Visit note: coast and forest-fire patrol service

The service flies from small bases with short paved or mown strips. It wants an unmanned aircraft that finds smoke and boats by day and night, and will take 30 a year. It has asked for a twin-boom aircraft with a pusher engine, a camera turret under the belly and fixed wheels.

What it must do:
- Cruise at about 100 km/h for two hours on the bases' petrol, in air up to 40 °C.
- Bear 4 g in flight and a touchdown at 1.5 m/s sink without damage, the propeller clear of the ground.
- Weigh 18 kg dry if possible. Take-off mass must stay under 25 kg, the limit of its licence class.
- Stand in a hangar bay 3.7 m wide and 2.5 m long. For the van it comes apart with hand tools, no piece longer than 1.6 m.
- Carry the service's own cameras: a zoom camera of 50 × 60 × 129 mm and 260 g, and a thermal one of 34 × 48 × 113 mm and 140 g, lenses included.
- Turn the cameras round without end, and tilt them from 15° above level to 100° below it, both at 45°/s or more. Standing, the turret clears 80 mm of grass.
- Send pictures and take commands on the service's 900 MHz licence, out to 30 km.
- If the engine or main supply fails, keep the control surfaces working for 15 minutes.
- Keep petrol and its vapour away from the electrics.
- Let base staff change a damaged wing end, a failed control drive or a bent wheel leg on site.

We are a small aircraft builder with machine, sheet-metal, wood, composite and printing shops and our own electronics bench. Outside firms cast, mould, forge, extrude, heat-treat and coat for us.

## Design

I start with mass, since every load follows from it. Structure, engine, cameras, packs and 3 litres of petrol add up to 23.3 kg with all leads. At 4 g that is 23.3 × 9.81 × 4 = 914 N of lift. For the tail I take 135 N, about the most a tailplane of 0.93 × 0.245 m can lift at 30 m/s. A touchdown at 1.5 m/s brings ½ × 23.3 × 1.5² = 26 J.

**A wing that fits in the van**

A wing of 0.9 m² stalls at about 17 m/s with flaps down, if it reaches a lift coefficient of 1.4. That leaves a good margin at cruise. It spans 3.3 m, so it must part. Two halves would each be 1.65 m, too long, and their joint would sit where bending is greatest. I part it at 600 mm each side instead, which leaves a centre wing of 1.2 m and panels of 1.3 m with their joiners.

Each half wing's moment acts like 410 N at the joiner's outer end, 850 mm out. At the wing's bolts that makes 410 × 0.775 = 318 N m. The 30 mm spar tube with a 2.7 mm wall then sees 318,000 / 1,452 = 219 MPa. At the joint only 103 N m are left, and the joiner of 24.9 mm bears 185 MPa, or about 210 through the nearer lock hole before stress concentration. The same joiner at the centre line would see 570 MPa and yield. These tubes are 7075, good for about 500 MPa. Further out a 16 mm tube carries on at 260 MPa, and a plate link hands its load to the joiner.

Laminated skins would be lighter, but each panel and hand needs its own mould. I roll 0.8 mm ASA sheet hot and bond it on routed foam cores, whose pockets also place the fittings. The windows that lighten the cores are at most 32 mm wide, so that the thin skin stays backed. Flaps, ailerons and elevator are solid spruce.

**A tail on two tubes**

Strength is easy here; stiffness decides. With 68 N on each boom, 1,039 mm behind its lug, and the boom's own section taken all the way, the slope at the tail is 68 × 1,039² / (2 × 71,700 × 16,850) = 0.030 rad, or 1.7°. A 30 mm tube of the same 1 mm wall has little more than half the stiffness. So the booms are 36 mm, on stubs of 34 mm that just fit inside the 38 mm wing. The load runs in metal from boom to stub, lug and spar; it doesn't depend on the printed socket round the root. Sleeves stiffen the spar where the booms twist it. Two brass weights on an arm put the elevator's mass on its hinge line against flutter.

Each surface has its own servo, with arm and horn equally long. At cruise the elevator at 25° asks about 0.4 N m, taking a hinge coefficient of 0.26; its servo gives 0.67 steadily and 2 at stall. The ailerons are alike. A rudder needs under 0.1 N m against 0.33 steady, so it gets a slim servo that fits in the fin.

**Landing with the propeller behind**

With a lift-to-drag ratio of 8, cruise takes 0.8 kW of thrust power, or 1.35 kW at the shaft. A 60 cc petrol twin of 3.4 kW leaves about 5 m/s of climb. It turns a 500 mm propeller directly, through no gearbox, and hangs on four silicone isolators whose through bolts hold it if the rubber fails. A sheet duct on each flank leads air through the cylinder fins.

The propeller stands 75 mm off the ground before the bow sags. Rigid legs with perhaps 10 mm of tyre give would bring 23.3 × 1.5² / 0.01 = 5.2 kN, over 20 g. A bow of 6 mm 7075 gives about 42 mm at 5 g. Each wheel then pushes with some 570 N, 242 mm outside the bearers: 138 N m on a section of 74 × 6 mm, so 310 MPa. Through the bolt holes it is about 370 before stress concentration. Plywood frames at the bearers pass this on to the wing plate and the shell.

The nose leg is a half-hoop leaf over a fork. It steers by a tiller, and the servo's sprung arm gives under a shock. A tenth of the weight on 15 mm of trail needs about 0.3 N m, against 0.67.

**The eye**

Side by side the cameras take 86 mm, between shaft ends 93 mm apart. They fit a 180 mm ball with flattened flanks. Geared servos would be cheap to drive, but 1° of backlash moves the picture 17 m at 1 km. So frameless motors sit directly on both axes: 0.2 N m for pan, 0.1 for tilt. The cameras lie so that the ball balances; even 10 mm off, their 0.4 kg asks only 0.04 N m. Leads that cross the pan axis pass a slip ring. The camera lead twists in a hollow tilt shaft, so pins in grooves stop the ball at 23° up and 123° down. Motor and bearing seats are turned in one chucking to keep the air gap even. The turret rests on four rubber dampers.

**Pod, petrol and power**

At 30 a year moulding tools for the doubly curved pod don't pay. I print its shells in PA12 with 2 mm walls, split into lengths that lap by 10 mm and are bonded over a laser-cut plywood frame with tabbed joints. Most metal fittings are laser-cut, turned or milled aluminium.

The tank lies under the wing near the centre of gravity, so trim hardly shifts as it empties. The bulkhead ahead of it is closed, with a rubber bush round each lead, and the bay drains at the keel. Through the looms' hole in the wing above, vapour would reach the flap servos, so a printed plate closes it, with fuel-proof sealant round the leads. Hose clips hold the petrol line from tank to carburettor.

A generator on the engine feeds the bus, with two packs of 8 Ah in reserve. The servos have a regulator and a 7.2 Ah pack of their own, which also keeps the autopilot alive. For that the autopilot's board has a switching reserve regulator of 3 A, rated for air at 70 °C. At the full load of 2 A a linear one would shed (8.4 − 5) × 2 = 6.8 W, which leaves little margin in hot air; this one sheds about 1.1 W at 90 % efficiency. The radio has its own fuse, so no payload fault reaches it. Its antenna is a sleeve dipole in a blade on the top hatch. Wing looms part at plugs under the wing, at the panels and in the boom stubs.

**Building and mending**

The frame is bonded in a jig, and tank, filter and throttle servo go in while it is open. The shells slide over it. Gear, engine, turret and avionics follow, then the wing on four M6 screws, the tail on its stubs and the panels last. Two screws release a panel. Each wing and tail servo comes out with its screwed cover. The nose leg's leaf and the main bow are bolted from outside.

**Check against the note**

- Dry mass 18 kg: missed. 23.3 less 2.2 kg of petrol is about 21 kg. Foam, sheet and printed shells cost that weight. Will the service accept 21 kg? Laminated skins would save part of the excess, but need their moulds.
- Take-off under 25 kg: not shown yet. The sum of 23.3 kg leaves 1.7, and the longer legs still come out of that; a complete aircraft must be weighed.
- Hangar bay: met, 3.30 × 2.19 m in 3.7 × 2.5. Van: met, the pod with its probe is longest at 1.38 m, of 1.6 allowed.
- Two hours at 100 km/h: to be tested. 2.2 kg at 0.5 kg/kWh gives 4.4 kWh, about three hours. The two-stroke needs oil mixed into the bases' petrol.
- 4 g: to be tested. The wing's tubes hold by hand sums, at about 260 MPa or less before stress concentration; the peak at the joiner's lock holes, and their fatigue life, have to be worked out, and bonds, skins and the plywood under the wing's screws need a load test.
- Touchdown at 1.5 m/s: missed, by the bow's bolt holes in any landing and by the propeller in steep ones. By the sum above the main bow's net section stays below yield, but the edges of its bolt holes, at about twice 370 MPa, don't: the flat must be wider or thicker there, and its life in landings worked out. The nose leaf, at an estimated 380 to 425 MPa in a flat touchdown, has less in hand. The propeller keeps about 28 mm at the standing attitude, 3° nose up, but only some 5 mm at 8°, and from about 9° it strikes, so hard landings must be flown flat. Main bow and nose leg must become longer, so that the propeller clears at full stroke in the steepest landing attitude too; by how much, and at what stress, has to be worked out. Only tyre scrub damps the bow.
- Cameras: met for fit, endless pan, and tilt from 20° up to 120° down. The drives are set for 60°/s, but the torque that the airstream asks of them has to be worked out. The view at 15° up is missed straight ahead and aft, where the pod's belly and the main bow block it from about 8°; the turret must hang some 60 mm lower, on legs longer to suit. Ahead the nose leg stands in the picture, aft the propeller: can the service work with that? Turret clearance: met, 105 mm against 80, less at most some 8 as the bow sags.
- 30 km link: to be tested.
- Controls for 15 minutes: to be tested. 7.2 Ah lasts 35 at 10 A for the servos, 1.5 for the autopilot and 0.8 for the ignition, and if the main supply fails the reserve regulator bears the autopilot's full load.
- Petrol apart from electrics: missed in part. The closed bulkhead shields packs and avionics, and the looms' plate the flap servos, both seals to be tested, but the throttle servo and the wing looms' plugs lie in the tank's bay. Ignition unit and rectifier sit in the open engine bay, but both are potted, which keeps vapour from their circuits. Throttle servo and loom plugs must move ahead of the closed bulkhead, with a sheathed cable to the carburettor; the cable's run, and how the looms then part when the wing comes off, have to be worked out.
- Air at 40 °C: to be tested. Cylinder head temperature isn't worked out, and the pod's inside has to be shown to stay below the reserve regulator's 70 °C, and round the packs below the 60 °C or so that lithium cells bear.
- Changes on site: met for the outer panels, control servos, main bow and nose leaf.

The tail's flutter speed is also open. It bounces at an estimated 7 Hz, so speed must be raised in steps on the first flights.

The model below still has the short legs, the bow's narrow flat, the high turret, and the throttle servo and loom plugs in the tank's bay. These faults hold up its release; the dry mass and the leg and propeller in the picture wait only for the service's answer.

design.py (build123d, millimetres) builds the pieces and their assembly, and ends with product, the parts list, where each made piece names the folder of its shop programs. Its other words: bodies: what moves as one, the first standing still; joins: how the copies of a body hold; joints: a tree, each at 0 in the pose drawn; stops: copies that meet at the end of a range; loops: pins that close a linkage; rolls: how it runs on the floor; cables: drawn only; order: each copy with the way it comes from, and how far; show: about six seconds of the product at work; along: threaded on before the wire is fixed; yearly: how many are made in a year; spec: the ratings, loads, sizes and flows of such a product; drives: what moves each axis. Part 1 of 6:

FILE: design.py
"""Twin-boom surveillance UAV with a pusher engine and a belly turret.

The pieces are drawn in the aircraft's frame: x to the port wing tip, y aft from the root leading edge,
z up from the wing's flat underside. AIR stands that frame on its wheels.
"""

import math
from bisect import bisect
from collections import defaultdict, namedtuple
from contextlib import contextmanager
from functools import cache

from build123d import *


SIDES = (1, -1)  # port, starboard
HAND = {1: "port", -1: "starboard"}
GAP = 0.15  # bond line
PLAY = 0.3  # round covers and loose plug-in joints
RIB_T, PLY_T, HEAVY_T = 4, 6, 9  # birch plywood: ribs; floors and bulkheads; firewall, wing plate and servo frames

SKIN = 0.8
CENTRE_X, TIP_X = 600, 1500  # ends of the centre wing and of the outer panels
HINGE_Y = 255  # the skins end here, on the rear spar
ROOT_TRAIL_Y, TIP_TRAIL_Y, TRAIL_T = 340, 305, 2  # trailing edge
FOIL_HEADINGS = (180, 168, 45, 28, 16, 7, 0, -6, -11.5)  # flats of the aerofoil, from the underside round the nose
FOIL_RADII = (90, 4.5, 20, 40, 85, 150, 280, 350)  # arcs between those flats
ROOT_FOIL = (255, 6, 5, 11, 18, 27, 22, 35)  # nose to hinge line, then the length of each flat; 38 thick
TIP_FOIL = (150, 1.5, 1.5, 1.5, 1.5, 1.5, 10, 10)  # 22 thick
TAIL_FOIL = (185, 3, 3, 5, 7, 9, 14, 20)  # 28 thick
SPAR_D, SPAR_WALL, SPAR_Y, SPAR_Z = 30, 2.7, 115, 18
SPAR_SLEEVE_D, SPAR_SLEEVE_WALL = 32, 0.9  # bonded over the spar where the booms twist it
SPAR_SEAT_D, SPAR_SEAT_L = 25, 255  # both its ends are reamed for the joiners
JOINER_D, JOINER_BORE, JOINER_REACH = 24.9, 22.2, 250  # ground from 1 inch tube; each side of the joint
TIP_SPAR_D, TIP_SPAR_WALL, TIP_SPAR_Y, TIP_SPAR_Z = 16, 1.5, 165, 11
FITTING_T, LINK_RS = 12, (14.5, 10)  # plate of the hardpoints and the spar links; a link's two ends
LEAD_IN = 0.6  # chamfer where tubes plug together
WEB_Y = HINGE_Y - PLY_T  # front face of the rear spars
LOOM_Y, PANEL_LOOM_Y, LOOM_Z, LEAD_WAY = 210, 143, 16, 13  # cable ways in the centre wing and in the panels
LEAD_HOLE, SOFT_LEAD_HOLE, LEAD_BUSH_L = 12, 10, 5  # each hole in metal is lined with nylon or a rubber bush, which still passes a servo's plug
LOCK_XS, COLLAR_W = (460, 565), 18  # screws that lock each joiner, and the collars under their heads
LOCK_PLUG_D, LOCK_PLUG_L, LOCK_PLUG_FOOT = 22, 12, 2  # they screw into plugs in the joiner, which begin this far over its axis
LOCK_SPIGOT_D, LOCK_SPIGOT_ZS, LOCK_HOLE = 6.9, (9.7, 11.9), 7  # each plug's spigot stands in the joiner's hole
FORK_HOLE = (3, 6, 5.5)  # size, y and z of the two holes that a plug is held by
PIN_D, PIN_L, PIN_SPOTS = 6, 16, ((45, 15), (235, 11))  # incidence pins
WING_BOLT_X, WING_BOLT_YS, WING_BOLT_SEAT = 75, (50, 235), 12  # four M6
BOLT_SLEEVE = (18, 6.4, 3)  # stands between hardpoint and wing plate, so that no plastic is clamped
SPAR_PIN, STUB_PIN, JOINER_PIN = (5, 40), (5, 35), (4, 32)  # spring pins, ISO 8752
JUNCTION, JUNCTION_X, JUNCTION_LANES = (18, 18, 12), 150, {"flap": -5, "aileron": -2, "tail": 2}  # the loom forks here
FLAP_X, FLAP_L, AILERON_X = 273, 322, 1047  # the horns
FRAME_MARGIN, FRAME_R = (4.5, 6), 6.5  # a servo frame beyond its cover, and its corners
CORE_R, CORE_WEB, THROUGH = 6, 4, 50  # pocket corners; least foam between windows; the height of a pocket that goes through
# Windows in the cores: rows (y) and cells (x). No strip of skin wider than 32 is left unbacked
CENTRE_ROWS, CENTRE_CELLS = ((32, 62), (66, 95), (135, 159), (163, 188), (192, 217), (221, 245)), ((0, 65), (85, 210), (218, 295), (303, 380), (388, 464), (511, 586))
PANEL_ROWS, PANEL_CELLS = ((32, 62), (66, 98), (102, 128), (132, 153), (177, 209), (213, 245)), ((614, 717), (725, 828), (860, 982), (990, 1069), (1077, 1205), (1213, 1341), (1349, 1478))
TAIL_ROWS, TAIL_CELLS = ((128, 154), (158, 184), (188, 215), (219, 245)), ((0, 59), (67, 190), (198, 321), (329, 449))
SOCKET_X = 437  # the boom socket's inner end
SOCKET_LAP, SOCKET_LAP_T, SOCKET_SLOT = 3, 1, 14  # its rim on the upper skin, round the notch; the opening in its spar under the stub
WINGLET_R, WINGLET_BEND, WINGLET_LEAD, WINGLET_RISE = 120, 65, 5, 84  # arc, its angle, straights before and after
WINGLET_TIP_CHORD, WINGLET_TIP_T, WINGLET_TRAIL_Y, WINGLET_SPIGOT = 55, 5, 325, 16
PRINT_WALL = 1.2

# ---- Hinges and linkages
HINGE_GAP, HINGE_Z = 6, 5  # slot ahead of each control surface; axis above the flat side
AXIS_Y = HINGE_Y + HINGE_GAP / 2
HINGE_D, HINGE_SHANK = 3.2, 14  # 1/8 inch hinge points
FLAP_HINGES, AILERON_HINGES, ELEVATOR_HINGES, RUDDER_HINGES = (-110, 110), (660, 900, 1140, 1380), (-400, -130, 130, 400), (50, 205)
Servo = namedtuple("Servo", "name length width ears ear_t pitch rows up down nose arm screw pilot torque cover_t cover_screw")
STANDARD = Servo("Servo", 40.4, 20, 54.5, 2.5, 49.5, (-5, 5), 10, 26.7, 10.1, 20, "2.9x9.5", 2.2, 2.0, 2.2, "2.2x9.5")  # standard servo case
SLIM = Servo("Slim servo", 30, 10, 42, 2, 37, (0,), 8, 22, 7.5, 14, "2.2x6.5", 1.7, 1.0, 1.6, "2.2x6.5")  # 10 mm wing servo case
ARM_Z, ARM_T, ARM_PIN = 5.5, 2.4, 2.1  # the arm's middle above the case, its thickness, its hole
FLAP_ROD, AILERON_ROD, RUDDER_ROD, STEER_ROD, THROTTLE_ROD = 80, 127.5, 70, 65, 110  # servo shaft to driven axis
CLEVIS_L, CLEVIS_T, CLEVIS_W, CLEVIS_SLOT, CLEVIS_THROAT, ROD_INSET = 22, 7, 6, 2.7, 9, 13
COVER_Z = SKIN + GAP  # the face that a servo cover is screwed to
FAIRING_R, FAIRING_ROWS = 12, ((-36, 0.1), (-32, 0.45), (-24, 0.77), (-12, 0.96), (4, 1), (24, 1), (45, 0.98))  # half width; y and fullness
FAIRING_SCREW_YS, FAIRING_NOSE_Y, FAIRING_GRIP = (-27.5, -20.5), -16.5, 2  # two screws in the fairing's solid nose
FAIRING_BOSS_D, FAIRING_BOSS_Z, FAIRING_RIB = 5.5, 3.9, ((9.4, 10.6), (4, 15), 1.5)  # on the cover: their bosses, and the ribs that centre the fairing
BALANCE_REACH, BALANCE_ANGLE, BALANCE_D, BALANCE_T, BALANCE_HOLE = 100, 48, 20, 10, 4.3  # the elevator's two weights: from its axis, off its chord, and their size
BALANCE_ARM_T, BALANCE_ARM_RS, BALANCE_FOOT, BALANCE_SCREW = 10, (7, 8), (30, 28), (10, 9)  # their arm; its foot and screws, from the elevator's nose
HORN_FOOT_W, HORN_FOOT_L, HORN_FOOT_T, HORN_SCREW_X = 18, 22, 2, 5.5

# ---- Booms and tail
BOOM_X, BOOM_Z, BOOM_D, BOOM_WALL = 487, SPAR_Z, 36, 1
BOOM_Y, SLEEVE_D = 270, 40  # the boom's root; the sleeves of the wing and of the fins
LUG_W, LUG_H, LUG_YS = 36, 34, (94, 134)  # the lug that takes each boom's moment into the spar
LUG_SPIGOT_D, LUG_SPIGOT_BORE, LUG_SPIGOT_L = 30.8, 26, 50
STUB_D, STUB_WALL, STUB_END, STUB_SEAT_D = 34, 1.5, 415, 33.7  # the tube on that spigot, which the boom slides over
STUB_PIN_Y = LUG_YS[1] + LUG_SPIGOT_L / 2
BOOM_BOLT_YS = (350, 372)
TAIL_SHIFT = 1055  # the tail is drawn with its hinge line at HINGE_Y, and stands this far aft
TAIL_TOP, TAIL_HALF, TAIL_TRAIL_Y = 12, 465, 315  # the tailplane lies flat side up, this far over the booms' axes between its screws
TAIL_INCIDENCE = 6  # its flat side stands nose up against the wing's, so that it cruises with the elevator at neutral
TAIL_SPAR_D, TAIL_SPAR_WALL, TAIL_SPAR_Y, TAIL_SPAR_Z = 12, 1, 118, 13
TAIL_SCREW_YS, TAIL_END_T = (150, 232), 10
BOOM_END = TAIL_SHIFT + 245
FIN_ROWS = ((-98, 150, 295, 9), (0, 60, 320, 21), (247, 170, 305, 11))  # height over the boom, leading and trailing edge, thickness
RUDDER_FOOT, RUDDER_ARM_Z, FIN_BAY_X = 40, 79, 9.5

POD_ROWS = (  # y, half width, keel, crown, waist, fullness above and below the waist
    (-700, 0, -144, -144, -144, 2.0, 2.0),
    (-665, 52, -177, -101, -142, 2.1, 2.1),
    (-620, 74, -193, -70, -138, 2.3, 2.3),
    (-560, 91, -205, -41, -131, 2.5, 2.5),
    (-450, 108, -216, -7, -119, 2.9, 2.7),
    (-325, 117, -222, 13, -109, 3.2, 2.8),
    (-200, 120, -224, 18, -105, 3.3, 2.8),
    (-40, 120, -224, 18, -105, 3.3, 2.8),
    (70, 118, -208, 18, -101, 3.4, 2.9),
    (180, 113, -180, 18, -96, 3.7, 3.3),
    (300, 102, -174, 9, -91, 3.6, 3.3),
    (400, 84, -165, -17, -89, 3.0, 3.0),
    (478, 40, -129, -49, -89, 2.0, 2.0),
)
POD_WALL, LAP, LAP_ROOT = 2, 10, 3
NOSE_Y, POD_END = POD_ROWS[0][0], POD_ROWS[-1][0]
NOSE_JOINT, MID_JOINT, COWL_JOINT, COWL_LAP = -325, -40, 300, 14  # the shell is split to fit the printer
HATCH_EDGE = ((-665, -137), (-622, -133), (-560, -100), (-450, -56), (-343, -28))  # the nose hatch's side seam
TOP_HATCH_W, TOP_HATCH_YS, LEDGE = 148, (-304, -72), 9
HATCH_SCREWS = ((-550, 24), (-380, 37.5))  # y, angle above the waist
TOP_HATCH_SCREWS = ((-285, 60), (-91, 60))
COWL_Z, COWL_END = -42, 430  # the cowl is a hood over the engine; the cylinders lie in their ducts, the exhaust in free air
COWL_SCREWS = ((COWL_JOINT + 7, 31), (COWL_JOINT + 7, 39))
SPOT_FACE = 0.4
FORMER_Y, FRONT_BULKHEAD_Y, MAIN_BULKHEAD_Y = -616, NOSE_JOINT + LAP_ROOT + 0.5, -58  # front faces
FIREWALL_Y = COWL_JOINT - LAP_ROOT - 0.5 - HEAVY_T
FLOOR_Z, DECK_Z, PLATE_Z = -136, -83, -POD_WALL - GAP  # top faces of floors, turret deck and wing plate
LONGERON, LOWER_X, UPPER_X, UPPER_Z = 10, 55, 80, -35
LOWER_Z = FLOOR_Z - PLY_T - LONGERON / 2
FLOOR_TAB, DECK_TAB = (73, 14), (45, 30)  # middle and width
TANK_W, TANK_L, TANK_H, TANK_Y, TANK_STRAP_YS = 124, 226, 112, 16, (60, 160)
TANK_PAD, TANK_STOP = (100, 18, 5), (50, 10, 18)  # foam under the tank; spruce at both its ends
TANK_Z = FLOOR_Z + TANK_PAD[2]
WELL_YS = (14, 281)  # the opening under the wing
DRAIN_W, DRAIN_YS = 8, (-35, -5)  # over the keel's lowest point, in flight and on the wheels
HOSE_D, HOSE_CLIP_W, HOSE_CLIP_T = 5, 3, 0.5
STRAP_W, STRAP_T = 20, 1
PITOT_X, PITOT_Z, PITOT_D, PITOT_YS = 27, -166, 6, (-805, -645)
PITOT_STATIC, PITOT_NIPPLE_X, PITOT_NIPPLE_L = 48, 1.6, 6  # its side holes from the tip, and its two hose nipples
FILTER_X, FILTER_Y, FILTER_D, FILTER_L = -45, 265, 10, 22  # the fuel filter lies across the tank floor
CLIP_T, CLIP_W, CLIP_REACH = 1.2, 10, 13  # its P-clip: band, and axis to screw
FILTER_Z = FLOOR_Z + CLIP_T + FILTER_D / 2
SWITCH_X, SWITCH_Y, SWITCH_ZS, SWITCH_PANEL = 115.5, -365, (-130, -148), 3.5
FILLER_Y, FILLER_ANGLE = 20, -38
ANTENNA_Y, ANTENNA_FOOT_Z, ANTENNA_H, ANTENNA_T, ANTENNA_CHORDS, ANTENNA_SWEEP = -135, 19, 215, 25, (70, 52), 22
ANTENNA_FOOT, ANTENNA_SCREW = (43, 100, 4), 16
RADIATOR_D, RADIATOR_L, DIPOLE_SLEEVE_D, FEED_Z, FEED_GAP = 4, 78, 6, 91, 2  # sleeve dipole for 900 MHz, fed in its middle
RADIATOR_STAY_Z, HATCH_RIB_Z = 150, 5
VENT_X, VENT_Y, VENT_ZS, VENT_D, VENT_R = -44, -27, (-10, 58), 3, 15

# ---- Landing gear
ATTITUDE = 3  # nose up on the ground
WHEEL_D, WHEEL_W, TREAD_R, CAMBER, TRACK = 100, 25, 9, 4, 584
HUB_D, HUB_RIM_D, HUB_W, HUB_HOLES = 72, 78, 26, (6, 13, 48)  # count, size and circle of the lightening holes
HUB_RIM_T, HUB_WEB_T, HUB_BOSS_D, HUB_BORE = 1.5, 2.5, 27, 19
WHEEL_BEARING = (8, 22, 7, 12.5)  # 608-2RS: bore, outside, width, inner ring
SPACER_D, SPACER_BORE, SPACER_L = 12, 8.1, HUB_W - 2 * WHEEL_BEARING[2]
AXLE_D, AXLE_FLATS, AXLE_COLLAR_L, AXLE_STUD_L, AXLE_TAP = WHEEL_BEARING[0], 17, 4, 18, 12  # a stub axle's hexagon, its M8 stud, and the M5 in its end
AXLE_WASHER = (15, 5.3, 1.2)  # ISO 7093 M5
MAIN_Y, MAIN_Z, STEER_Y, TRAIL = 240, -378, -510, 15
BOW_T, BOW_Y, BOW_Z, BOW_FLAT, BOW_R, BOW_ANGLE, BOW_KNEE_R, BOW_WIDTHS = 6, 225, -181, 98, 110, 54, 68, (74, 26)
BOW_SWEEP, BOW_HOLE, BOW_END_R, BOW_VIEW = MAIN_Y - BOW_Y, 5.8, 10, 42
BOW_BREAK = 0.3  # the cut edges are broken all round
BOW_BOLT_X, BOW_BOLT_Y, BEARER_W, BEARER_HOLE = 35, 19, 20, 6.5  # four M5, through the bearers and the tank floor
BEARER_L = 2 * LOWER_X - LONGERON - 2 * GAP
POST_X, POST_WINDOW = 66, ((75, 95), (-120, -48))  # a gear frame's posts beside the tank, and the way for leads and hoses in each
CLEVIS_NOTCH = ((4, 20), -155)  # the throttle's clevis swings into the rear frame; the bearer bridges this
SPRING_T, LEAF_Z, LEAF_R, LEAF_WIDTHS, LEAF_TAB, LEAF_BOLT_Y = 5, -221, 61.5, (32, 22), 22, 11
FORK_T, FORK_FLAT, FORK_ANGLE, FORK_R = 3, 9, 55, 5.5
FORK_Z = LEAF_Z - SPRING_T - 2 * LEAF_R
STEM_D, STEM_FOOT_D, STEM_FOOT_T, STEM_COLLAR_D, STEM_FILLET = 12, 34, 6, 16, 1
STEER_BODY_D, STEER_FLANGE_D, STEER_FLANGE_T, STEER_PCD, STEER_ZS = 18, 42, 5, 32, (-203, -132)
KEEL_FOOT, KEEL_FOOT_R, KEEL_BOSS_D, KEEL_RIB_T, KEEL_ZS = (50, 60), 10, 25, 2, (-214, -180)  # the hardpoint that holds the housing's lower end
BUSH_D, BUSH_L, BUSH_FLANGE_D, BUSH_FLANGE_T = 14, 10, 20, 1  # flanged bush 12 x 14 x 10
TILLER_D, TILLER_TIP_R, TILLER_WEB, TILLER_HOLE = 22, 3.5, 3, 5.5  # a cap on the stem's end, screwed down from above
STEM_FLAT, STEM_PLAY, STEM_TAP, TILLER_RELIEF = 5, 0.02, 12, (3, 2.9, 3.7)  # the flat that steers, and size, x and y of the reliefs at its edges

# ---- Engine and propeller
CRANK_Z, BUFFER_H, MOUNT_T = -89, 20, 5
BUFFER_X, BUFFER_Z, ENGINE_BOLT, MOUNT_BORE = 60, 36, 25, 54  # four M5 in the engine's pattern
BUFFER_D, BUFFER_NECK, BUFFER_RING_H, BUFFER_SQUEEZE = 20, 13, 8, 0.8  # silicone each side of the mount, on a bolt that goes through
BUFFER_SLEEVE = (8, 6.2, BUFFER_H + MOUNT_T + BUFFER_RING_H)  # the bolt is tightened on this steel sleeve
BUFFER_WASHER = (18, 6.4, 1.6)  # ISO 7093 M6; wider than the mount's hole, so the engine stays if the rubber fails
WAY_D, WAY_BORE = 14, 5  # the firewall's holes pass a plug; a split bush then closes each round its lead
BAY_WAY_D = 18  # likewise in the main bulkhead, which shuts the petrol bay off from packs and avionics
ENGINE_Y = FIREWALL_Y + HEAVY_T + BUFFER_H + MOUNT_T  # its mounting face
CYLINDER_Y, CYLINDER_STAGGER, FIN_SQUARE, HEAD_X, CAP_X = 55, 8, 60, 118, 150  # from that face
# A duct on each flank takes the air beside the pod's narrowing end through the fins, and the propeller draws it out
DUCT_T, DUCT_BEND_R, DUCT_HOLE, DUCT_X, DUCT_H = 0.8, 1, 3.2, 125, 70  # sheet, its bends and holes; the outer wall, the height inside
DUCT_YS, DUCT_TAB_XS, DUCT_TAB_H = (278, 354, 392), (75, 92), 12  # the mouth, the outer wall's end, the end of roof and floor; the tabs on the firewall
DUCT_SCREWS = [(x, s * (DUCT_H / 2 + 7)) for x in (79.5, 87.5) for s in SIDES]
BAFFLE_X, BAFFLE_FOOT, BAFFLE_ANGLE, BAFFLE_REACH, BAFFLE_END_H = 95.5, 10, 18, 30.5, 42  # the inner wall: its foot, its lean, and its end ahead of the cylinder's axis
BAFFLE_SCREWS = [(91, s * 22) for s in SIDES]
SILENCER_X, SILENCER_Z, SILENCER_D, PIPE_D, PIPE_END = 44, -75, 28, 10, 45
PROP_Y, PROP_D, PROP_HUB_D, PROP_HUB_L, PROP_PITCH, PROP_ANGLE = 485, 500, 56, 26, 305, 43
PROP_BORE, PROP_PCD, CLAMP_D, CLAMP_T, SPINNER_L = 10, 29, 44, 4, 62
BLADE_ROWS = ((20, 28, 17), (60, 33, 11), (100, 38, 8), (140, 37, 6), (180, 33, 5), (215, 27, 4), (238, 19, 3), (PROP_D / 2, 10, 2))  # radius, chord, thickness
THROTTLE_Y = 267  # its servo
THROTTLE_Z = FLOOR_Z - (SLIM.up - SLIM.ear_t + ARM_Z)

# ---- Turret, about the ball's centre
TURRET_Y, TURRET_Z, BALL_R, BALL_HALF = -215, -256, 90, 60
BALL_WALL, BALL_SIDE, BALL_SPLIT, BALL_FACE, BALL_SCREW = 2.2, 4, 22, 78, (53, 45)
WINDOWS = ((-18, 0, 44), (26, 0, 28))  # x, z and diameter: day camera, thermal camera
SHELF_T, SHELF_Z, SHELF_YS, SHELF_W, SHELF_DROP, SHELF_SCREW = 2, -30, (-44, 40), 88, 26, (25, -47)
DAY_BODY_YS, THERMAL_BODY_YS, LENS_Y, CAMERA_SCREW_YS = (-58, 22), (-42, 6), 71, (-30, 0)  # so that the ball balances
YOKE_GAP, YOKE_WALL, YOKE_CHEEK, YOKE_TOP, YOKE_TOP_R, CAP_D = 1, 2, 5, 100, 84, 64
TILT_X = BALL_HALF + YOKE_GAP + YOKE_CHEEK  # the tilt housings' flanges bear here
TILT_BEARING, PAN_BEARING = (12, 21, 5, 14.9), (30, 42, 7, 33.8)  # 6801 and 6806
TILT_MOTOR, PAN_MOTOR = (40, 25.5, 17, 3.6, 12), (50, 35, 26, 4, 18)  # outside, air gap, bore, end winding, slots
STACK, ROTOR_L = 8, 12
TILT_BEARING_X, TILT_STACK_X, TILT_PCD, TILT_FLANGE_D, TILT_FLANGE_T, TILT_SCREW_X = 62.5, 73, 52, 60, 3, 78
TILT_THREAD, TILT_FLAT, TILT_BORE, TILT_END_X = 10, 4.3, 6, 46.5  # M10 x 0.75
TILT_HUB_D, TILT_HUB_T, TILT_HUB_SPIGOT, TILT_HUB_PCD, TILT_HUB_PLAY = 34, 4, 16, 26, 0.03  # bonded and screwed into the ball
TILT_HUB_X = BALL_HALF - BALL_SIDE - TILT_HUB_T
TILT_RELIEF = (9.5, 1)  # at the shaft's shoulder, so that the hub bears on all of it
TILT_RANGE, TILT_OVERRUN = (-120, 20), 2  # the controller's range, and how far the stop grooves run beyond each end
STOP_PIN, STOP_R, STOP_PLAY = (3, 8), 26, 0.5  # a dowel in each cheek runs in a groove in the ball's flank, so an unpowered ball can't wind up its lead
PAN_BEARING_Z, PAN_STACK_Z, PAN_TOP, PAN_BORE = 107, 130, 152, 13.5
PAN_FOOT_D, PAN_FOOT_T, PAN_FOOT_PCD, PAN_PILOT_D, PAN_FLANGE_D, PAN_FLANGE_T, PAN_PCD = 48, 5, 39, 22, 70, 5, 62
ENCODER_D, ENCODER_BORE, ENCODER_T = 40, 17, 4
ENCODER_SEAT_D, ENCODER_LIP, ENCODER_LIP_D = 51, 1, 36  # the ring that centres the pan encoder in its housing
SLIP_D, SLIP_L, SLIP_FLANGE_D, SLIP_PCD, SLIP_ROTOR_D, SLIP_ROTOR_L = 12.4, 22, 28, 21, 8, 6
TURRET_PLATE_T, DAMPER_H, TURRET_DAMPER, CABLE_BUSH_D = 3, 15, 34, 7  # the turret rests on four M4 dampers
CARRIER_POST, CARRIER_BORE, POST_L = (55, 35), 62, 30  # their carrier hangs from the deck on four posts

# ---- Avionics and packs
TRAY_W, TRAY_YS, TRAY_T, TRAY_DAMPER_X, TRAY_DAMPER_YS = 98, (-293, -83), 3, 40, (-285, -91)
DAMPER_D, GEL_WAIST = 15, 8  # the tray's gel mounts give 2 N/mm each: it bounces at 24 Hz, a quarter of the engine's rate in cruise
TRAY_Z = DECK_Z + DAMPER_H + TRAY_T
BOARD_T, BOARD_POST, BOARD_INSET = 1.6, 5, 4
BOARDS = {"Power board": (134, 66, -381), "Autopilot board": (92, 60, -128), "Turret board": (92, 50, -188)}  # width, length, middle
SOCKETS = {  # upright, keyed; from the middle of each board
    "Power board": {"port pack": (48, -28), "starboard pack": (31, -28), "generator": (14, -28), "servo regulator": (-32, -28), "master switch": (62, -10), "ignition switch": (62, 12),
                    "ignition": (-52, 28), "ignition reserve": (-38, 28), "autopilot": (-22, 28), "turret": (14, 28), "encoder": (31, 28), "radio": (48, 28)},
    "Autopilot board": {"servo supply": (-30, -24), "power": (-12, -24), "satellite": (4, -24), "airspeed": (18, -24), "radio": (31, -24), "turret": (41, -10), "reserve": (41, 1),
                        "steering": (-41, 12), "throttle": (41, 13), "port wing": (18, 25), "starboard wing": (-15, 25)},
    "Turret board": {"pan motor": (-22, -20), "slip ring": (0, -20), "pan encoder": (24, -20), "power": (-41, 0), "autopilot": (41, 0)},
}
SOCKET_H = 9
RADIO, RADIO_X, RADIO_Y, TRAY_SLOT_Y = (42, 54, 18), 24, -252, -219
MAIN_PACK, MAIN_PACK_X, MAIN_PACK_Y = (45, 140, 60), 51, -492
PACK_STRAP_YS, PACK_PAD, PACK_SQUEEZE = (MAIN_PACK_Y - 35, MAIN_PACK_Y + 35), (40, 20, 2), 0.5  # foam under each main pack and at both its ends
PACK_STOP_H, PACK_TENON = 24, 20  # the plywood stops behind that foam
PACK_Z = FLOOR_Z + PACK_PAD[2]
SERVO_PACK, SERVO_PACK_Y = (100, 34, 54), -585
GNSS_D, GNSS_T, GNSS_Y, GNSS_Z = 46, 13, -400, -6
IGNITION, IGNITION_Z, IGNITION_EAR = (56, 24, 38), -31, 33
RECTIFIER, RECTIFIER_X, RECTIFIER_EAR, RECTIFIER_FINS = (40, 32, 9), 52, 21, (7, 1.5, 5)  # the generator's regulator, behind the firewall; its fins' count, thickness and height
RECTIFIER_LEAD_XS = (37, 44)  # three phases in, direct current out
SERVO_UNIT, SERVO_SWITCH_X, REGULATOR_X, SERVO_UNIT_Y = (44, 22, 12), 14, -38, -335  # the servos' switch and their regulator
SENSOR, SENSOR_Y, HOSE_X = (22, 18, 10), -549, 22
PLUG_D, PLUG_L, SOCKET_DEPTH = 12, 16, 12
LOOM_PLUG, LOOM_PLUG_X, LOOM_PLUG_Y = (18, 16, 9), 10, 142  # the two looms part here, under the wing


def sin(degrees):
    return math.sin(math.radians(degrees))


def cos(degrees):
    return math.cos(math.radians(degrees))


X, Y, Z = Vector(1, 0, 0), Vector(0, 1, 0), Vector(0, 0, 1)
MAIN_HEIGHT = (WHEEL_D / 2 - TREAD_R) * cos(CAMBER) + (WHEEL_W / 2 - TREAD_R) * sin(CAMBER) + TREAD_R
AIR = Pos(0, 0, MAIN_HEIGHT - MAIN_Z * cos(ATTITUDE) + MAIN_Y * sin(ATTITUDE)) * Rot(-ATTITUDE, 0, 0)
NOSE_AXLE_Y = STEER_Y + TRAIL
NOSE_AXLE_Z = MAIN_Z + (WHEEL_D / 2 - MAIN_HEIGHT - (MAIN_Y - NOSE_AXLE_Y) * sin(ATTITUDE)) / cos(ATTITUDE)
TAIL_MIDDLE = sum(TAIL_SCREW_YS) / 2
RIG = Pos(0, TAIL_MIDDLE, 0) * Rot(-TAIL_INCIDENCE, 0, 0) * Pos(0, -TAIL_MIDDLE, TAIL_TOP) * Rot(0, 180, 0)  # the tailplane on the booms' axes
TAIL = Pos(0, TAIL_SHIFT, BOOM_Z) * RIG
TURRET = Pos(0, TURRET_Y, TURRET_Z)
ENGINE = Pos(0, ENGINE_Y, CRANK_Z)
HERE, ORIGIN = Location(), (0, 0, 0)
CUT, KEEP = Mode.SUBTRACT, Mode.INTERSECT
LOW = (Align.CENTER, Align.CENTER, Align.MIN)
FAR = 1000


# ---------------------------------------------------------------- Features that the pieces share
def slab(xs=(-FAR, FAR), ys=(-FAR, FAR), zs=(-FAR, FAR)):
    """The block between two limits on each axis."""
    xs, ys, zs = sorted(xs), sorted(ys), sorted(zs)
    return Solid.make_box(xs[1] - xs[0], ys[1] - ys[0], zs[1] - zs[0], Plane((xs[0], ys[0], zs[0])))


def peg(d, start, way, length):
    """The cylinder that runs from a point along a direction."""
    return Solid.make_cylinder(d / 2, length, Plane(origin=start, z_dir=way))


def seat(point, way):
    """The place of a screw, nut or bush: its z points along way."""
    return Plane(origin=point, z_dir=way).location


def across(y):
    """The sketch plane across the aircraft at y, with x and z as its axes; its normal points forward."""
    return Plane.XZ.offset(-y)


def ring_of(count, diameter, start=45):
    return [(diameter / 2 * cos(start + 360 * k / count), diameter / 2 * sin(start + 360 * k / count)) for k in range(count)]


def turned(outline):
    """A piece turned about z from the (radius, z) corners of its half section."""
    with BuildPart() as piece:
        with BuildSketch(Plane.XZ):
            Polygon(*outline, align=None)
        revolve(axis=Axis.Z)
    return piece.part


def tube(d, bore, length):
    with BuildPart() as piece:
        with BuildSketch():
            Circle(d / 2)
            Circle(bore / 2, mode=CUT)
        extrude(amount=length)
    return piece.part


def other_hand(shape):
    with BuildPart() as piece:
        mirror(shape, about=Plane.YZ)
    return piece.part


# ---------------------------------------------------------------- Wing
def foil_points(foil, inset=0.0, x=0.0):
    """An aerofoil of flats and arcs, inset from its outside: the underside's rear end, three points on each arc, the top's rear end."""
    def outward(heading):
        return Vector(0, -sin(heading), cos(heading))

    def onward(heading):
        return Vector(0, cos(heading), sin(heading))

    reach, *flats = foil
    at, arcs, centres = Vector(x, 0, 0), [], []
    for before, after, radius, flat in zip(FOIL_HEADINGS, FOIL_HEADINGS[1:], FOIL_RADII, (*flats, 0)):
        centres.append(at - outward(before) * radius)
        arcs.append([centres[-1] + outward(h) * (radius - inset) for h in (before, (before + after) / 2, after)])
        at = centres[-1] + outward(after) * radius + onward(after) * flat
    shift = Y * (HINGE_Y - reach - centres[1].Y + FOIL_RADII[1])
    arcs = [[point + shift for point in arc] for arc in arcs]
    last, way = arcs[-1][2], onward(FOIL_HEADINGS[-1])
    return Vector(x, HINGE_Y, inset), arcs, last + way * ((HINGE_Y - last.Y) / way.Y)


def foil_edges(foil, inset=0.0, x=0.0, end=HINGE_Y):
    low, arcs, high = foil_points(foil, inset, x)
    at, edges = low + Y * (end - HINGE_Y), []
    for arc in arcs:
        edges += [Edge.make_line(at, arc[0]), Edge.make_three_point_arc(*arc)]
        at = arc[2]
    return [*edges, Edge.make_line(at, at + (high - at) * ((end - at.Y) / (HINGE_Y - at.Y)))]


def foil_face(foil, inset=SKIN + GAP, x=0.0, end=WEB_Y):
    """The filled section; as a rule that of a rib inside the skin."""
    edges = foil_edges(foil, inset, x, end)
    return Face(Wire([*edges, Edge.make_line(edges[-1] @ 1, edges[0] @ 0)]))


def skin_face(foil, x):
    outer, inner = foil_edges(foil, 0, x), foil_edges(foil, SKIN, x)
    return Face(Wire([*outer, *inner, Edge.make_line(outer[0] @ 0, inner[0] @ 0), Edge.make_line(outer[-1] @ 1, inner[-1] @ 1)]))


def taper(x, root, tip):
    return root + (tip - root) * (x - CENTRE_X) / (TIP_X - CENTRE_X)


def panel_foil(x):
    return tuple(taper(x, root, tip) for root, tip in zip(ROOT_FOIL, TIP_FOIL))


def rear_height(foil, inset=0.0):
    return foil_points(foil, inset)[2].Z


def crest(foil):
    return foil_points(foil)[1][5][2].Z


def wedge(foil, front, trail):
    """Corners (y, z) of the trailing wedge behind a skin."""
    top = TRAIL_T + (rear_height(foil) - TRAIL_T) * (trail - front) / (trail - HINGE_Y)
    return [(front, 0), (trail, 0), (trail, TRAIL_T), (front, top)]


def wedge_face(corners, x):
    return Face(Wire.make_polygon([(x, y, z) for y, z in corners]))


def bay(servo):
    """Limits (x, y) of the window that a servo passes and of its cover, from the arm's foot; and the cover's screws."""
    ear = (servo.ears - servo.length) / 2 + 1.7
    xs, ys = (-ARM_Z - servo.up - servo.down - 2, 8), (servo.nose - servo.length - ear, servo.nose + ear)
    cover = (xs[0] - 10, xs[1] + 13), (ys[0] - 1, ys[1] + 1)
    return (xs, ys), cover, [(x, y) for x in (cover[0][0] + 4.5, cover[0][1] - 4.5) for y in (ys[0] + 6, ys[1] - 6)]


def rounded_box(limits, radius, grow=0.0):
    (x0, x1), (y0, y1) = limits
    with BuildSketch() as outline:
        with Locations(((x0 + x1) / 2, (y0 + y1) / 2)):
            RectangleRounded(abs(x1 - x0) + 2 * grow, abs(y1 - y0) + 2 * grow, radius + grow)
    return outline.sketch


def bay_opening(x, rod, hand):
    """The opening for a servo cover in a skin's flat side."""
    xs, ys = bay(STANDARD)[1]
    return rounded_box(([x + hand * v for v in xs], [AXIS_Y - rod + v for v in ys]), 3, PLAY)


LOOM_HOLE_Y, LOOM_HOLE_D = LOOM_Y - 25, 36
LOOM_SLOT = (16, 7.5, -7)  # in the plate that closes this hole: each lead's slot, and its middle from the hole's
SKIN_HOLES_BELOW = [(s * WING_BOLT_X, y, BOLT_SLEEVE[0] + 0.5) for s in SIDES for y in WING_BOLT_YS] + [(0, LOOM_HOLE_Y, LOOM_HOLE_D)]
SKIN_NOTCH = (17.6, 97)  # half axes of the ellipse where a boom's stub leaves the upper skin
SKIN_HOLES_ABOVE = [(s * WING_BOLT_X, y, 13.5) for s in SIDES for y in WING_BOLT_YS] + [(s * x, SPAR_Y, 5.6) for s in SIDES for x in LOCK_XS]


def make_centre_skin():
    with BuildPart() as skin:
        extrude(skin_face(ROOT_FOIL, -CENTRE_X), 2 * CENTRE_X, dir=X)
        for side in SIDES:
            extrude(bay_opening(side * FLAP_X, FLAP_ROD, side), 2 * SKIN, mode=CUT)
        add([peg(d, (x, y, -1), Z, 4) for x, y, d in SKIN_HOLES_BELOW], mode=CUT)
        add([peg(d, (x, y, 10), Z, 40) for x, y, d in SKIN_HOLES_ABOVE], mode=CUT)
        with BuildSketch(Plane.XY.offset(10)):
            with Locations([(s * BOOM_X, HINGE_Y) for s in SIDES]):
                Ellipse(*SKIN_NOTCH)
        extrude(amount=40, mode=CUT)
    return skin.part


def make_loom_plate():
    """Closes the looms' hole over the tank. The leads slope through its slots, which are filled with fuel-proof sealant."""
    length, width, y = LOOM_SLOT
    with BuildPart() as plate:
        with BuildSketch():
            Circle(LOOM_HOLE_D / 2 + 5)
            with Locations([(s * LOOM_PLUG_X, y) for s in SIDES]):
                SlotOverall(length, width, rotation=90, mode=CUT)
        extrude(amount=-PRINT_WALL)
    return plate.part


PANEL_XS = (CENTRE_X + PLAY, TIP_X - PLAY)


@cache
def make_port_skin():
    with BuildPart() as skin:
        loft([skin_face(panel_foil(x), x) for x in PANEL_XS], ruled=True)
        extrude(bay_opening(AILERON_X, AILERON_ROD, 1), 2 * SKIN, mode=CUT)
    return skin.part


def make_starboard_skin():
    return other_hand(make_port_skin())


def rib(foil, holes):
    """A rib from x = 0, with holes (y, z, d)."""
    with BuildPart() as piece:
        extrude(foil_face(foil), RIB_T, dir=X)
        add([peg(d, (0, y, z), X, RIB_T) for y, z, d in holes], mode=CUT)
    return piece.part


SPAR_HOLE = (SPAR_Y, SPAR_Z, SPAR_D + GAP)
JOINER_HOLE = (SPAR_Y, SPAR_Z, JOINER_D + GAP)
TIP_SPAR_HOLE = (TIP_SPAR_Y, TIP_SPAR_Z, TIP_SPAR_D + GAP)
PLUG_HOLE, LINK_LEAD_HOLE = (PANEL_LOOM_Y, LOOM_Z, PLUG_D + 2), (PANEL_LOOM_Y, LOOM_Z, LEAD_HOLE)


def make_centre_rib():
    """Two of them close each end of the centre wing."""
    return rib(ROOT_FOIL, [SPAR_HOLE, (PANEL_LOOM_Y, LOOM_Z, PLUG_D + GAP), *((y, z, PIN_D + 0.2) for y, z in PIN_SPOTS)])


def make_root_rib():
    pins = [(y, z, PIN_D + 0.1) for y, z in PIN_SPOTS]
    return rib(panel_foil(PANEL_XS[0] + 2 * RIB_T), [JOINER_HOLE, TIP_SPAR_HOLE, PLUG_HOLE, *pins])


def make_key_rib():
    """Doubles the root rib. The joiner's cross pin lies in its slot and stops on the root rib, which sets the lock screws' places."""
    d, length = JOINER_PIN
    with BuildPart() as key:
        add(make_root_rib())
        add(slab(ys=around(SPAR_Y, length + PLAY), zs=around(SPAR_Z, d + 0.1)), mode=CUT)
    return key.part


def make_spar_link():
    """Hands the tip spar's load to the joiner's end."""
    with BuildPart() as link:
        with BuildSketch(Plane.YZ):
            for (y, z, _), radius in zip((JOINER_HOLE, TIP_SPAR_HOLE), LINK_RS):
                with Locations((y, z)):
                    Circle(radius)
            make_hull()
        extrude(amount=FITTING_T / 2, both=True)
        add([peg(d, (-FITTING_T, y, z), X, 2 * FITTING_T) for y, z, d in (JOINER_HOLE, TIP_SPAR_HOLE, LINK_LEAD_HOLE)], mode=CUT)
    return link.part


# A foam core backs each skin from where its underside is flat; the nose is curved tightly enough to stand alone.
# It is laid over the spars from above, and its pockets set the fittings' places. Pockets (xs, ys, height) and grooves (xs, y, z, d) open downward
Core = namedtuple("Core", "ends rows cells pockets grooves frames")
CORE_BACK, WAY_TOP = WEB_Y - GAP, LOOM_Z + LEAD_WAY / 2


def core_front(foil):
    return foil_points(foil)[1][0][0].Y


def around(middle, width):
    return middle - width / 2, middle + width / 2


def shifted(limits, x, y, hand=1):
    return tuple(sorted(x + hand * v for v in limits[0])), tuple(y + v for v in limits[1])


def grown(limits, by):
    return tuple((low - more, high + more) for (low, high), more in zip(limits, by))


def frame_limits():
    return grown(bay(STANDARD)[1], FRAME_MARGIN)


def servo_pockets(x, rod, hand, height):
    """The seat of a servo's frame, and the room over it."""
    y = AXIS_Y - rod
    return [(*shifted(grown(frame_limits(), (GAP, GAP)), x, y, hand), COVER_Z + HEAVY_T + GAP), (*shifted(grown(bay(STANDARD)[0], (2, 2)), x, y, hand), height)]


def hinge_pockets(hinges):
    return [(around(x, LEAD_WAY), (HINGE_Y - HINGE_SHANK - CORE_R, HINGE_Y + CORE_R), HINGE_Z + HINGE_D) for x in hinges]


def lead_way(xs, ys, height=WAY_TOP):
    """Along x or y: the other one is given as its middle."""
    return (*(v if isinstance(v, tuple) else around(v, LEAD_WAY) for v in (xs, ys)), height)


def mirrored(limits):
    """Ranges of x on both sides; one that starts in the middle runs on through it."""
    return [xs for x0, x1 in limits for xs in ([(-x1, x1)] if x0 == 0 else [(x0, x1), (-x1, -x0)])]


SERVO_ROOM, SERVO_LEAD_X, SERVO_LEAD_Y = COVER_Z + STANDARD.width + 0.7, 72, 10  # a lead leaves its servo inboard, ahead of the arm
SERVO_END = ARM_Z + STANDARD.up + STANDARD.down
STUB_EXIT_X = 535  # the aileron's lead turns forward here


def servo_lead_ways(x, rod, from_y, height=WAY_TOP):
    turn, y = x - SERVO_LEAD_X, AXIS_Y - rod - SERVO_LEAD_Y
    return [lead_way(turn, (y - LEAD_WAY / 2, from_y + LEAD_WAY / 2), height), lead_way((turn - LEAD_WAY / 2, x - SERVO_END + CORE_R), y, height)]


def centre_core():
    half, slot = CENTRE_X - 2 * RIB_T - GAP, FITTING_T + 2 * GAP
    port = [(around(WING_BOLT_X, slot), (WING_BOLT_YS[0] - 14, HINGE_Y + CORE_R), SPAR_Z), (around(WING_BOLT_X, slot), (89, 176), THROUGH),
            *((around(WING_BOLT_X, 14), around(y, 14), THROUGH) for y in WING_BOLT_YS),
            ((LOCK_XS[0] - COLLAR_W / 2 - 2, BOOM_X + LUG_W / 2 + 2), (LUG_YS[0] - 12, LUG_YS[1] + CORE_R), THROUGH),
            (around(LOCK_XS[1], COLLAR_W + 4), around(SPAR_Y, SPAR_D + 20), THROUGH),
            (around(BOOM_X, STUB_D + 4), (SPAR_Y, HINGE_Y + CORE_R), THROUGH),
            *servo_pockets(FLAP_X, FLAP_ROD, 1, SERVO_ROOM), *servo_lead_ways(FLAP_X, FLAP_ROD, LOOM_Y), *hinge_pockets([FLAP_X + x for x in FLAP_HINGES]),
            lead_way(STUB_EXIT_X, (PANEL_LOOM_Y - LEAD_WAY / 2, LOOM_Y + LEAD_WAY / 2)), lead_way((STUB_EXIT_X - LEAD_WAY / 2, CENTRE_X + CORE_R), PANEL_LOOM_Y)]
    pockets = [(xs, ys, height) for limits, ys, height in port for xs in mirrored([limits])]
    pockets += [lead_way((-STUB_EXIT_X, STUB_EXIT_X), LOOM_Y), (around(0, LOOM_HOLE_D + 24), (LOOM_HOLE_Y - LOOM_HOLE_D / 2, LOOM_Y + LEAD_WAY / 2), WAY_TOP)]
    frames = [shifted(frame_limits(), s * FLAP_X, AXIS_Y - FLAP_ROD, s) for s in SIDES]
    return Core([(s * half, ROOT_FOIL) for s in (-1, 1)], CENTRE_ROWS, mirrored(CENTRE_CELLS), pockets, [((-CENTRE_X, CENTRE_X), SPAR_Y, SPAR_Z, SPAR_SLEEVE_D + 2 * GAP)], frames)


LINK_X = CENTRE_X + JOINER_REACH - FITTING_T / 2


def panel_core():
    ends = PANEL_XS[0] + 2 * RIB_T + GAP, TIP_X - WINGLET_SPIGOT - GAP
    (xs, (front, _), height), room = servo_pockets(AILERON_X, AILERON_ROD, 1, SERVO_ROOM)
    pockets = [(xs, (front, TIP_SPAR_Y), height), room, (around(LINK_X, 2 * FITTING_T), (SPAR_Y - LINK_RS[0] - 1, TIP_SPAR_Y + LINK_RS[1] + 1), THROUGH),
               lead_way((CENTRE_X, AILERON_X - SERVO_LEAD_X), PANEL_LOOM_Y), *servo_lead_ways(AILERON_X, AILERON_ROD, PANEL_LOOM_Y), *hinge_pockets(AILERON_HINGES)]
    grooves = [((CENTRE_X, LINK_X), SPAR_Y, SPAR_Z, JOINER_D + 2 * GAP), ((CENTRE_X, TIP_X), TIP_SPAR_Y, TIP_SPAR_Z, TIP_SPAR_D + 2 * GAP)]
    return Core([(x, panel_foil(x)) for x in ends], PANEL_ROWS, PANEL_CELLS, pockets, grooves, [shifted(frame_limits(), AILERON_X, AXIS_Y - AILERON_ROD)])


def core_windows(plan):
    """Rows cross cells. A window is left out at a servo frame and along a groove, and cut short where the front face comes near."""
    (x0, root), (x1, tip) = plan.ends
    taken = [*plan.frames, *((xs, around(y, d)) for xs, y, _, d in plan.grooves)]
    windows = []
    for xs in plan.cells:
        front = core_front(root) + (core_front(tip) - core_front(root)) * (xs[1] - x0) / (x1 - x0)
        for low, high in plan.rows:
            ys = max(low, round(front + CORE_WEB)), high
            if ys[1] - ys[0] >= LEAD_WAY and not any(a[0] < xs[1] and xs[0] < a[1] and b[0] < ys[1] and ys[0] < b[1] for a, b in taken):
                windows.append((xs, ys, THROUGH))
    return windows


def core_outline(plan):
    (x0, root), (x1, tip) = plan.ends
    return [(x0, core_front(root)), (x1, core_front(tip)), (x1, CORE_BACK), (x0, CORE_BACK)]


def foam_core(plan):
    with BuildPart() as core:
        loft([foil_face(foil, x=x) for x, foil in plan.ends], ruled=True)
        with BuildSketch():
            Polygon(*core_outline(plan), align=None)
        extrude(amount=THROUGH, mode=KEEP)
        for (x0, x1), y, z, d in plan.grooves:
            add([peg(d, (x0, y, z), X, x1 - x0), slab((x0, x1), around(y, d), (0, z))], mode=CUT)
        for pockets in (core_windows(plan), plan.pockets):
            add([Solid.extrude(rounded_box((xs, ys), CORE_R).face(), Z * height) for xs, ys, height in pockets], mode=CUT)
    return core.part


def make_centre_core():
    return foam_core(centre_core())


@cache
def make_port_core():
    return foam_core(panel_core())


def make_starboard_core():
    return other_hand(make_port_core())


def spar_holes():
    """Start, direction, diameter and depth of the centre spar's cross holes: lock screws, lugs' keys, hardpoints' pins."""
    radius, wall = SPAR_D / 2, SPAR_WALL + 4
    return [hole for s in SIDES for hole in (*(((s * x, 0, radius), -Z, 5.5, wall) for x in LOCK_XS), ((s * BOOM_X, -radius, 0), Y, 5.1, wall),
                                             ((s * WING_BOLT_X, -radius, 0), Y, SPAR_PIN[0], SPAR_D + 3))]


def make_centre_spar():
    with BuildPart() as spar:
        with BuildSketch(Plane.YZ):
            Circle(SPAR_D / 2)
            Circle(SPAR_D / 2 - SPAR_WALL, mode=CUT)
        extrude(amount=CENTRE_X, both=True)
        add([peg(d, start, way, depth) for start, way, d, depth in spar_holes()], mode=CUT)
        with Locations([seat((s * CENTRE_X, 0, 0), X * s) for s in SIDES]):
            CounterSinkHole(SPAR_SEAT_D / 2, SPAR_SEAT_D / 2 + LEAD_IN, SPAR_SEAT_L, 90)
    return spar.part


SPAR_SLEEVE_X = WING_BOLT_X + FITTING_T / 2 + GAP
SPAR_SLEEVE_L = LOCK_XS[0] - COLLAR_W / 2 - GAP - SPAR_SLEEVE_X


def make_spar_sleeve():
    """From a hardpoint to the collar at the boom's lug. It goes on dry, and thin resin is wicked in at both ends."""
    return tube(SPAR_SLEEVE_D, SPAR_SLEEVE_D - 2 * SPAR_SLEEVE_WALL, SPAR_SLEEVE_L)


def lead_in_end(d, end, way):
    """A tube's chamfered end, as the corners (radius, place) of its outline toward that end."""
    return [(d / 2, end - way * 3 * LEAD_IN), (d / 2 - LEAD_IN, end)]


JOINER_OUTSIDE = [*lead_in_end(JOINER_D, -JOINER_REACH, -1)[::-1], *lead_in_end(JOINER_D, JOINER_REACH, 1)]
JOINER_PIN_X = PANEL_XS[0] + RIB_T + JOINER_PIN[0] / 2 - CENTRE_X

def make_joiner():
    with BuildPart() as joiner:
        with BuildSketch():
            Polygon((-JOINER_REACH, JOINER_BORE / 2), *((x, r) for r, x in JOINER_OUTSIDE), (JOINER_REACH, JOINER_BORE / 2), align=None)
        revolve(axis=Axis.X)
        add([peg(LOCK_HOLE, (x - CENTRE_X, 0, 0), Z, JOINER_D) for x in LOCK_XS], mode=CUT)
        add(peg(JOINER_PIN[0], (JOINER_PIN_X, -JOINER_D, 0), Y, 2 * JOINER_D), mode=CUT)
    return joiner.part


def make_joiner_plug():
    """A saddle nut. It goes down the joiner low, on a fork, with its glue clear of the wall; then it is lifted until its spigot stands in the joiner's hole."""
    (shoulder, top), (d, y, z) = LOCK_SPIGOT_ZS, FORK_HOLE
    with BuildPart() as plug:
        Cylinder(LOCK_PLUG_D / 2, LOCK_PLUG_L, rotation=(0, 90, 0))
        add(slab(zs=(LOCK_PLUG_FOOT, shoulder)), mode=KEEP)
        add(peg(LOCK_SPIGOT_D, (0, 0, shoulder), Z, top - shoulder))
        Hole(5 / 2)  # M5
        add([peg(d, (-LOCK_PLUG_L, s * y, z), X, 2 * LOCK_PLUG_L) for s in SIDES], mode=CUT)
    return plug.part


TIP_SPAR_L = TIP_X - 3 - PANEL_XS[0]


def make_tip_spar():
    return tube(TIP_SPAR_D, TIP_SPAR_D - 2 * TIP_SPAR_WALL, TIP_SPAR_L)


def rear_spar(stations, hinges):
    """The web that closes a skin at the hinge line; stations are (x, aerofoil) of its two ends."""
    (x0, foil0), (x1, foil1) = stations
    inset = SKIN + GAP
    with BuildPart() as web:
        with BuildSketch(across(HINGE_Y)):
            Polygon((x0, inset), (x1, inset), (x1, rear_height(foil1, inset)), (x0, rear_height(foil0, inset)), align=None)
            with Locations([(x, HINGE_Z) for x in hinges]):
                Circle((HINGE_D + 0.1) / 2, mode=CUT)
        extrude(amount=PLY_T)
    return web.part


def make_centre_rear_spar():
    return rear_spar([(-SOCKET_X + GAP, ROOT_FOIL), (SOCKET_X - GAP, ROOT_FOIL)], [s * FLAP_X + x for s in SIDES for x in FLAP_HINGES])


def make_panel_rear_spar():
    return rear_spar([(x, panel_foil(x)) for x in PANEL_XS], AILERON_HINGES)


HARDPOINT_FOOT, HARDPOINT_NOSE = PLATE_Z + BOLT_SLEEVE[2], SPAR_Y - SPAR_PIN[1] / 2
HARDPOINT_OUTLINE = [(WING_BOLT_YS[0] - 8, HARDPOINT_FOOT), (WING_BOLT_YS[1] + 8, HARDPOINT_FOOT), (WING_BOLT_YS[1] + 8, WING_BOLT_SEAT), (SPAR_Y + 70, WING_BOLT_SEAT),
                     (SPAR_Y + 9, SPAR_Z + 17), (SPAR_Y - 9, SPAR_Z + 17), (HARDPOINT_NOSE, SPAR_Z + 6), (HARDPOINT_NOSE, WING_BOLT_SEAT), (WING_BOLT_YS[0] - 8, WING_BOLT_SEAT)]
HARDPOINT_HOLES = [*(((0, y, WING_BOLT_SEAT), -Z, BOLT_SLEEVE[1], WING_BOLT_SEAT + 2) for y in WING_BOLT_YS), ((0, HARDPOINT_NOSE, SPAR_Z), Y, SPAR_PIN[0], SPAR_PIN[1] + 2)]


def make_wing_hardpoint():
    """The beam that takes two wing bolts into the centre spar; a spring pin through both sets the wing's incidence."""
    with BuildPart() as point:
        with BuildSketch(Plane.YZ):
            Polygon(*HARDPOINT_OUTLINE, align=None)
            with Locations(SPAR_HOLE[:2]):
                Circle(SPAR_HOLE[2] / 2, mode=CUT)
        extrude(amount=FITTING_T / 2, both=True)
        add([peg(d, start, way, depth) for start, way, d, depth in HARDPOINT_HOLES], mode=CUT)
    return point.part


def make_lock_collar():
    """Carries the head of a joiner's lock screw."""
    with BuildPart() as collar:
        extrude(foil_face(ROOT_FOIL, x=-COLLAR_W / 2), COLLAR_W, dir=X)
        add(slab(ys=around(SPAR_Y, SPAR_D + 6)), mode=KEEP)
        add([peg(SPAR_HOLE[2], (-COLLAR_W, SPAR_Y, SPAR_Z), X, 2 * COLLAR_W), peg(5.5, (0, SPAR_Y, SPAR_Z), Z, SPAR_D)], mode=CUT)
    return collar.part


def make_boom_lug():
    """Bonded on the centre spar and keyed to it by the tip of an M5 screw; its spigot is bonded and pinned into the stub."""
    with BuildPart() as lug:
        add(slab(around(0, LUG_W), LUG_YS, around(SPAR_Z, LUG_H)))
        add(peg(LUG_SPIGOT_D, (0, LUG_YS[1], BOOM_Z), Y, LUG_SPIGOT_L))
        chamfer(lug.edges().sort_by(Axis.Y)[-1], LEAD_IN)
        add(peg(LUG_SPIGOT_BORE, (0, LUG_YS[1] + LUG_SPIGOT_L, BOOM_Z), -Y, LUG_SPIGOT_L - 6), mode=CUT)
        add([peg(SPAR_HOLE[2], (-LUG_W, SPAR_Y, SPAR_Z), X, 2 * LUG_W), peg(STUB_PIN[0], (-LUG_W, STUB_PIN_Y, BOOM_Z), X, 2 * LUG_W)], mode=CUT)
        add(peg(5, (0, LUG_YS[0], SPAR_Z), Y, SPAR_Y - LUG_YS[0]), mode=CUT)  # M5
    return lug.part


BLOCK_WEDGE = wedge(ROOT_FOIL, HINGE_Y + GAP, ROOT_TRAIL_Y)


@cache
def make_port_boom_socket():
    """The rear spar's last length, the fixed trailing edge, and the fairing round the boom's root. It carries none of the tail's load."""
    span, start = CENTRE_X - SOCKET_X, (BOOM_X, SPAR_Y, BOOM_Z)
    with BuildPart() as sleeve:
        add(peg(SLEEVE_D, start, Y, ROOT_TRAIL_Y - SPAR_Y))
        extrude(foil_face(ROOT_FOIL, -GAP - SOCKET_LAP_T, SOCKET_X, HINGE_Y + GAP), span, dir=X)
        with BuildSketch():
            with Locations((BOOM_X, HINGE_Y)):
                Ellipse(*(half + SOCKET_LAP for half in SKIN_NOTCH))
                Rectangle(2 * (SKIN_NOTCH[0] + SOCKET_LAP), ROOT_TRAIL_Y - HINGE_Y, align=(Align.CENTER, Align.MIN))
        extrude(amount=SLEEVE_D, both=True, mode=KEEP)
        extrude(foil_face(ROOT_FOIL, -GAP, SOCKET_X, HINGE_Y + GAP), span, dir=X, mode=CUT)
        add(slab(ys=(-FAR, HINGE_Y + GAP), zs=(-FAR, 0)), mode=CUT)
    with BuildPart() as socket:
        extrude(foil_face(ROOT_FOIL, x=SOCKET_X, end=HINGE_Y + 1), span, dir=X)
        add([slab(ys=(-FAR, WEB_Y)), slab(around(BOOM_X, SOCKET_SLOT))], mode=CUT)
        extrude(wedge_face(BLOCK_WEDGE, SOCKET_X), span, dir=X)
        room = [(WEB_Y - 1, 3), (HINGE_Y + 3, 3), (HINGE_Y + 3, PRINT_WALL), (ROOT_TRAIL_Y - 12, PRINT_WALL),
                (ROOT_TRAIL_Y - 12, 3), (HINGE_Y + 3, rear_height(ROOT_FOIL) - 2), (HINGE_Y + 3, 15), (WEB_Y - 1, 15)]
        for x0, x1 in ((SOCKET_X + 2, BOOM_X - SLEEVE_D / 2 - 1), (BOOM_X + SLEEVE_D / 2 + 1, LOCK_XS[1] - 16), (LOCK_XS[1] - 14, CENTRE_X - 2)):
            extrude(wedge_face(room, x0), x1 - x0, dir=X, mode=CUT)
        add(sleeve.part)
        add([peg(STUB_D + PLAY, start, Y, STUB_END), peg(BOOM_D + 0.4, (BOOM_X, BOOM_Y - 1, BOOM_Z), Y, STUB_END)], mode=CUT)
    return socket.part


def make_starboard_boom_socket():
    return other_hand(make_port_boom_socket())


def winglet_section(run, inset=0.0):
    """The section at that distance along the winglet's middle line."""
    arc = WINGLET_R * math.radians(WINGLET_BEND)
    share = run / (WINGLET_LEAD + arc + WINGLET_RISE)
    angle = math.degrees(min(max(run - WINGLET_LEAD, 0), arc) / WINGLET_R)
    beyond, depth = max(run - WINGLET_LEAD - arc, 0), crest(TIP_FOIL)
    middle = Vector(TIP_X + min(run, WINGLET_LEAD) + WINGLET_R * sin(angle) + beyond * cos(angle), 0, depth / 2 + WINGLET_R * (1 - cos(angle)) + beyond * sin(angle))
    chord = TIP_TRAIL_Y - HINGE_Y + TIP_FOIL[0]
    long, thick = 1 - (1 - WINGLET_TIP_CHORD / chord) * share ** 1.25, 1 - (1 - WINGLET_TIP_T / depth) * share * (1.7 - 0.7 * share)
    trail = TIP_TRAIL_Y + (WINGLET_TRAIL_Y - TIP_TRAIL_Y) * share ** 2
    low, arcs, high = foil_points(TIP_FOIL, inset / thick)
    points = [low, *(low + (arcs[0][0] - low) * f for f in (0.4, 0.7, 0.9)), arcs[0][0], arcs[0][1], *arcs[1], *(p for a in arcs[2:] for p in a[1:]), high]
    if not inset:
        points = [Vector(0, TIP_TRAIL_Y, 0), *points, Vector(0, TIP_TRAIL_Y, TRAIL_T / thick ** 0.7)]
    points = [middle + Y * (trail + (p.Y - TIP_TRAIL_Y) * long) + Vector(-sin(angle), 0, cos(angle)) * ((p.Z - depth / 2) * thick) for p in points]
    return Face(Wire([Edge.make_spline(points), Edge.make_line(points[-1], points[0])]))


@cache
def make_port_winglet():
    length = WINGLET_LEAD + WINGLET_R * math.radians(WINGLET_BEND) + WINGLET_RISE
    with BuildPart() as winglet:
        loft([winglet_section(length * k / 10) for k in range(11)])
        loft([winglet_section(2 + 0.55 * length * k / 7, PRINT_WALL) for k in range(8)], mode=CUT)
        extrude(foil_face(TIP_FOIL, x=TIP_X + 0.5), WINGLET_SPIGOT + 0.5, dir=-X)
        add(peg(TIP_SPAR_HOLE[2], (TIP_X - 2, TIP_SPAR_Y, TIP_SPAR_Z), -X, WINGLET_SPIGOT), mode=CUT)
        with BuildSketch(Plane.YZ.offset(TIP_X + 4)):  # powder leaves here
            with Locations((TIP_SPAR_Y - 28, 10), (TIP_SPAR_Y + 40, 9)):
                SlotOverall(26, 9)
        extrude(amount=-WINGLET_SPIGOT - 4, mode=CUT)
    return winglet.part


def make_starboard_winglet():
    return other_hand(make_port_winglet())


NOSE_FACE = HINGE_Y + HINGE_GAP
HORN_SCREW_Y = NOSE_FACE + 1 + HORN_FOOT_L / 2
FLAP_WEDGE, ELEVATOR_WEDGE = wedge(ROOT_FOIL, NOSE_FACE, ROOT_TRAIL_Y), wedge(TAIL_FOIL, NOSE_FACE, TAIL_TRAIL_Y)
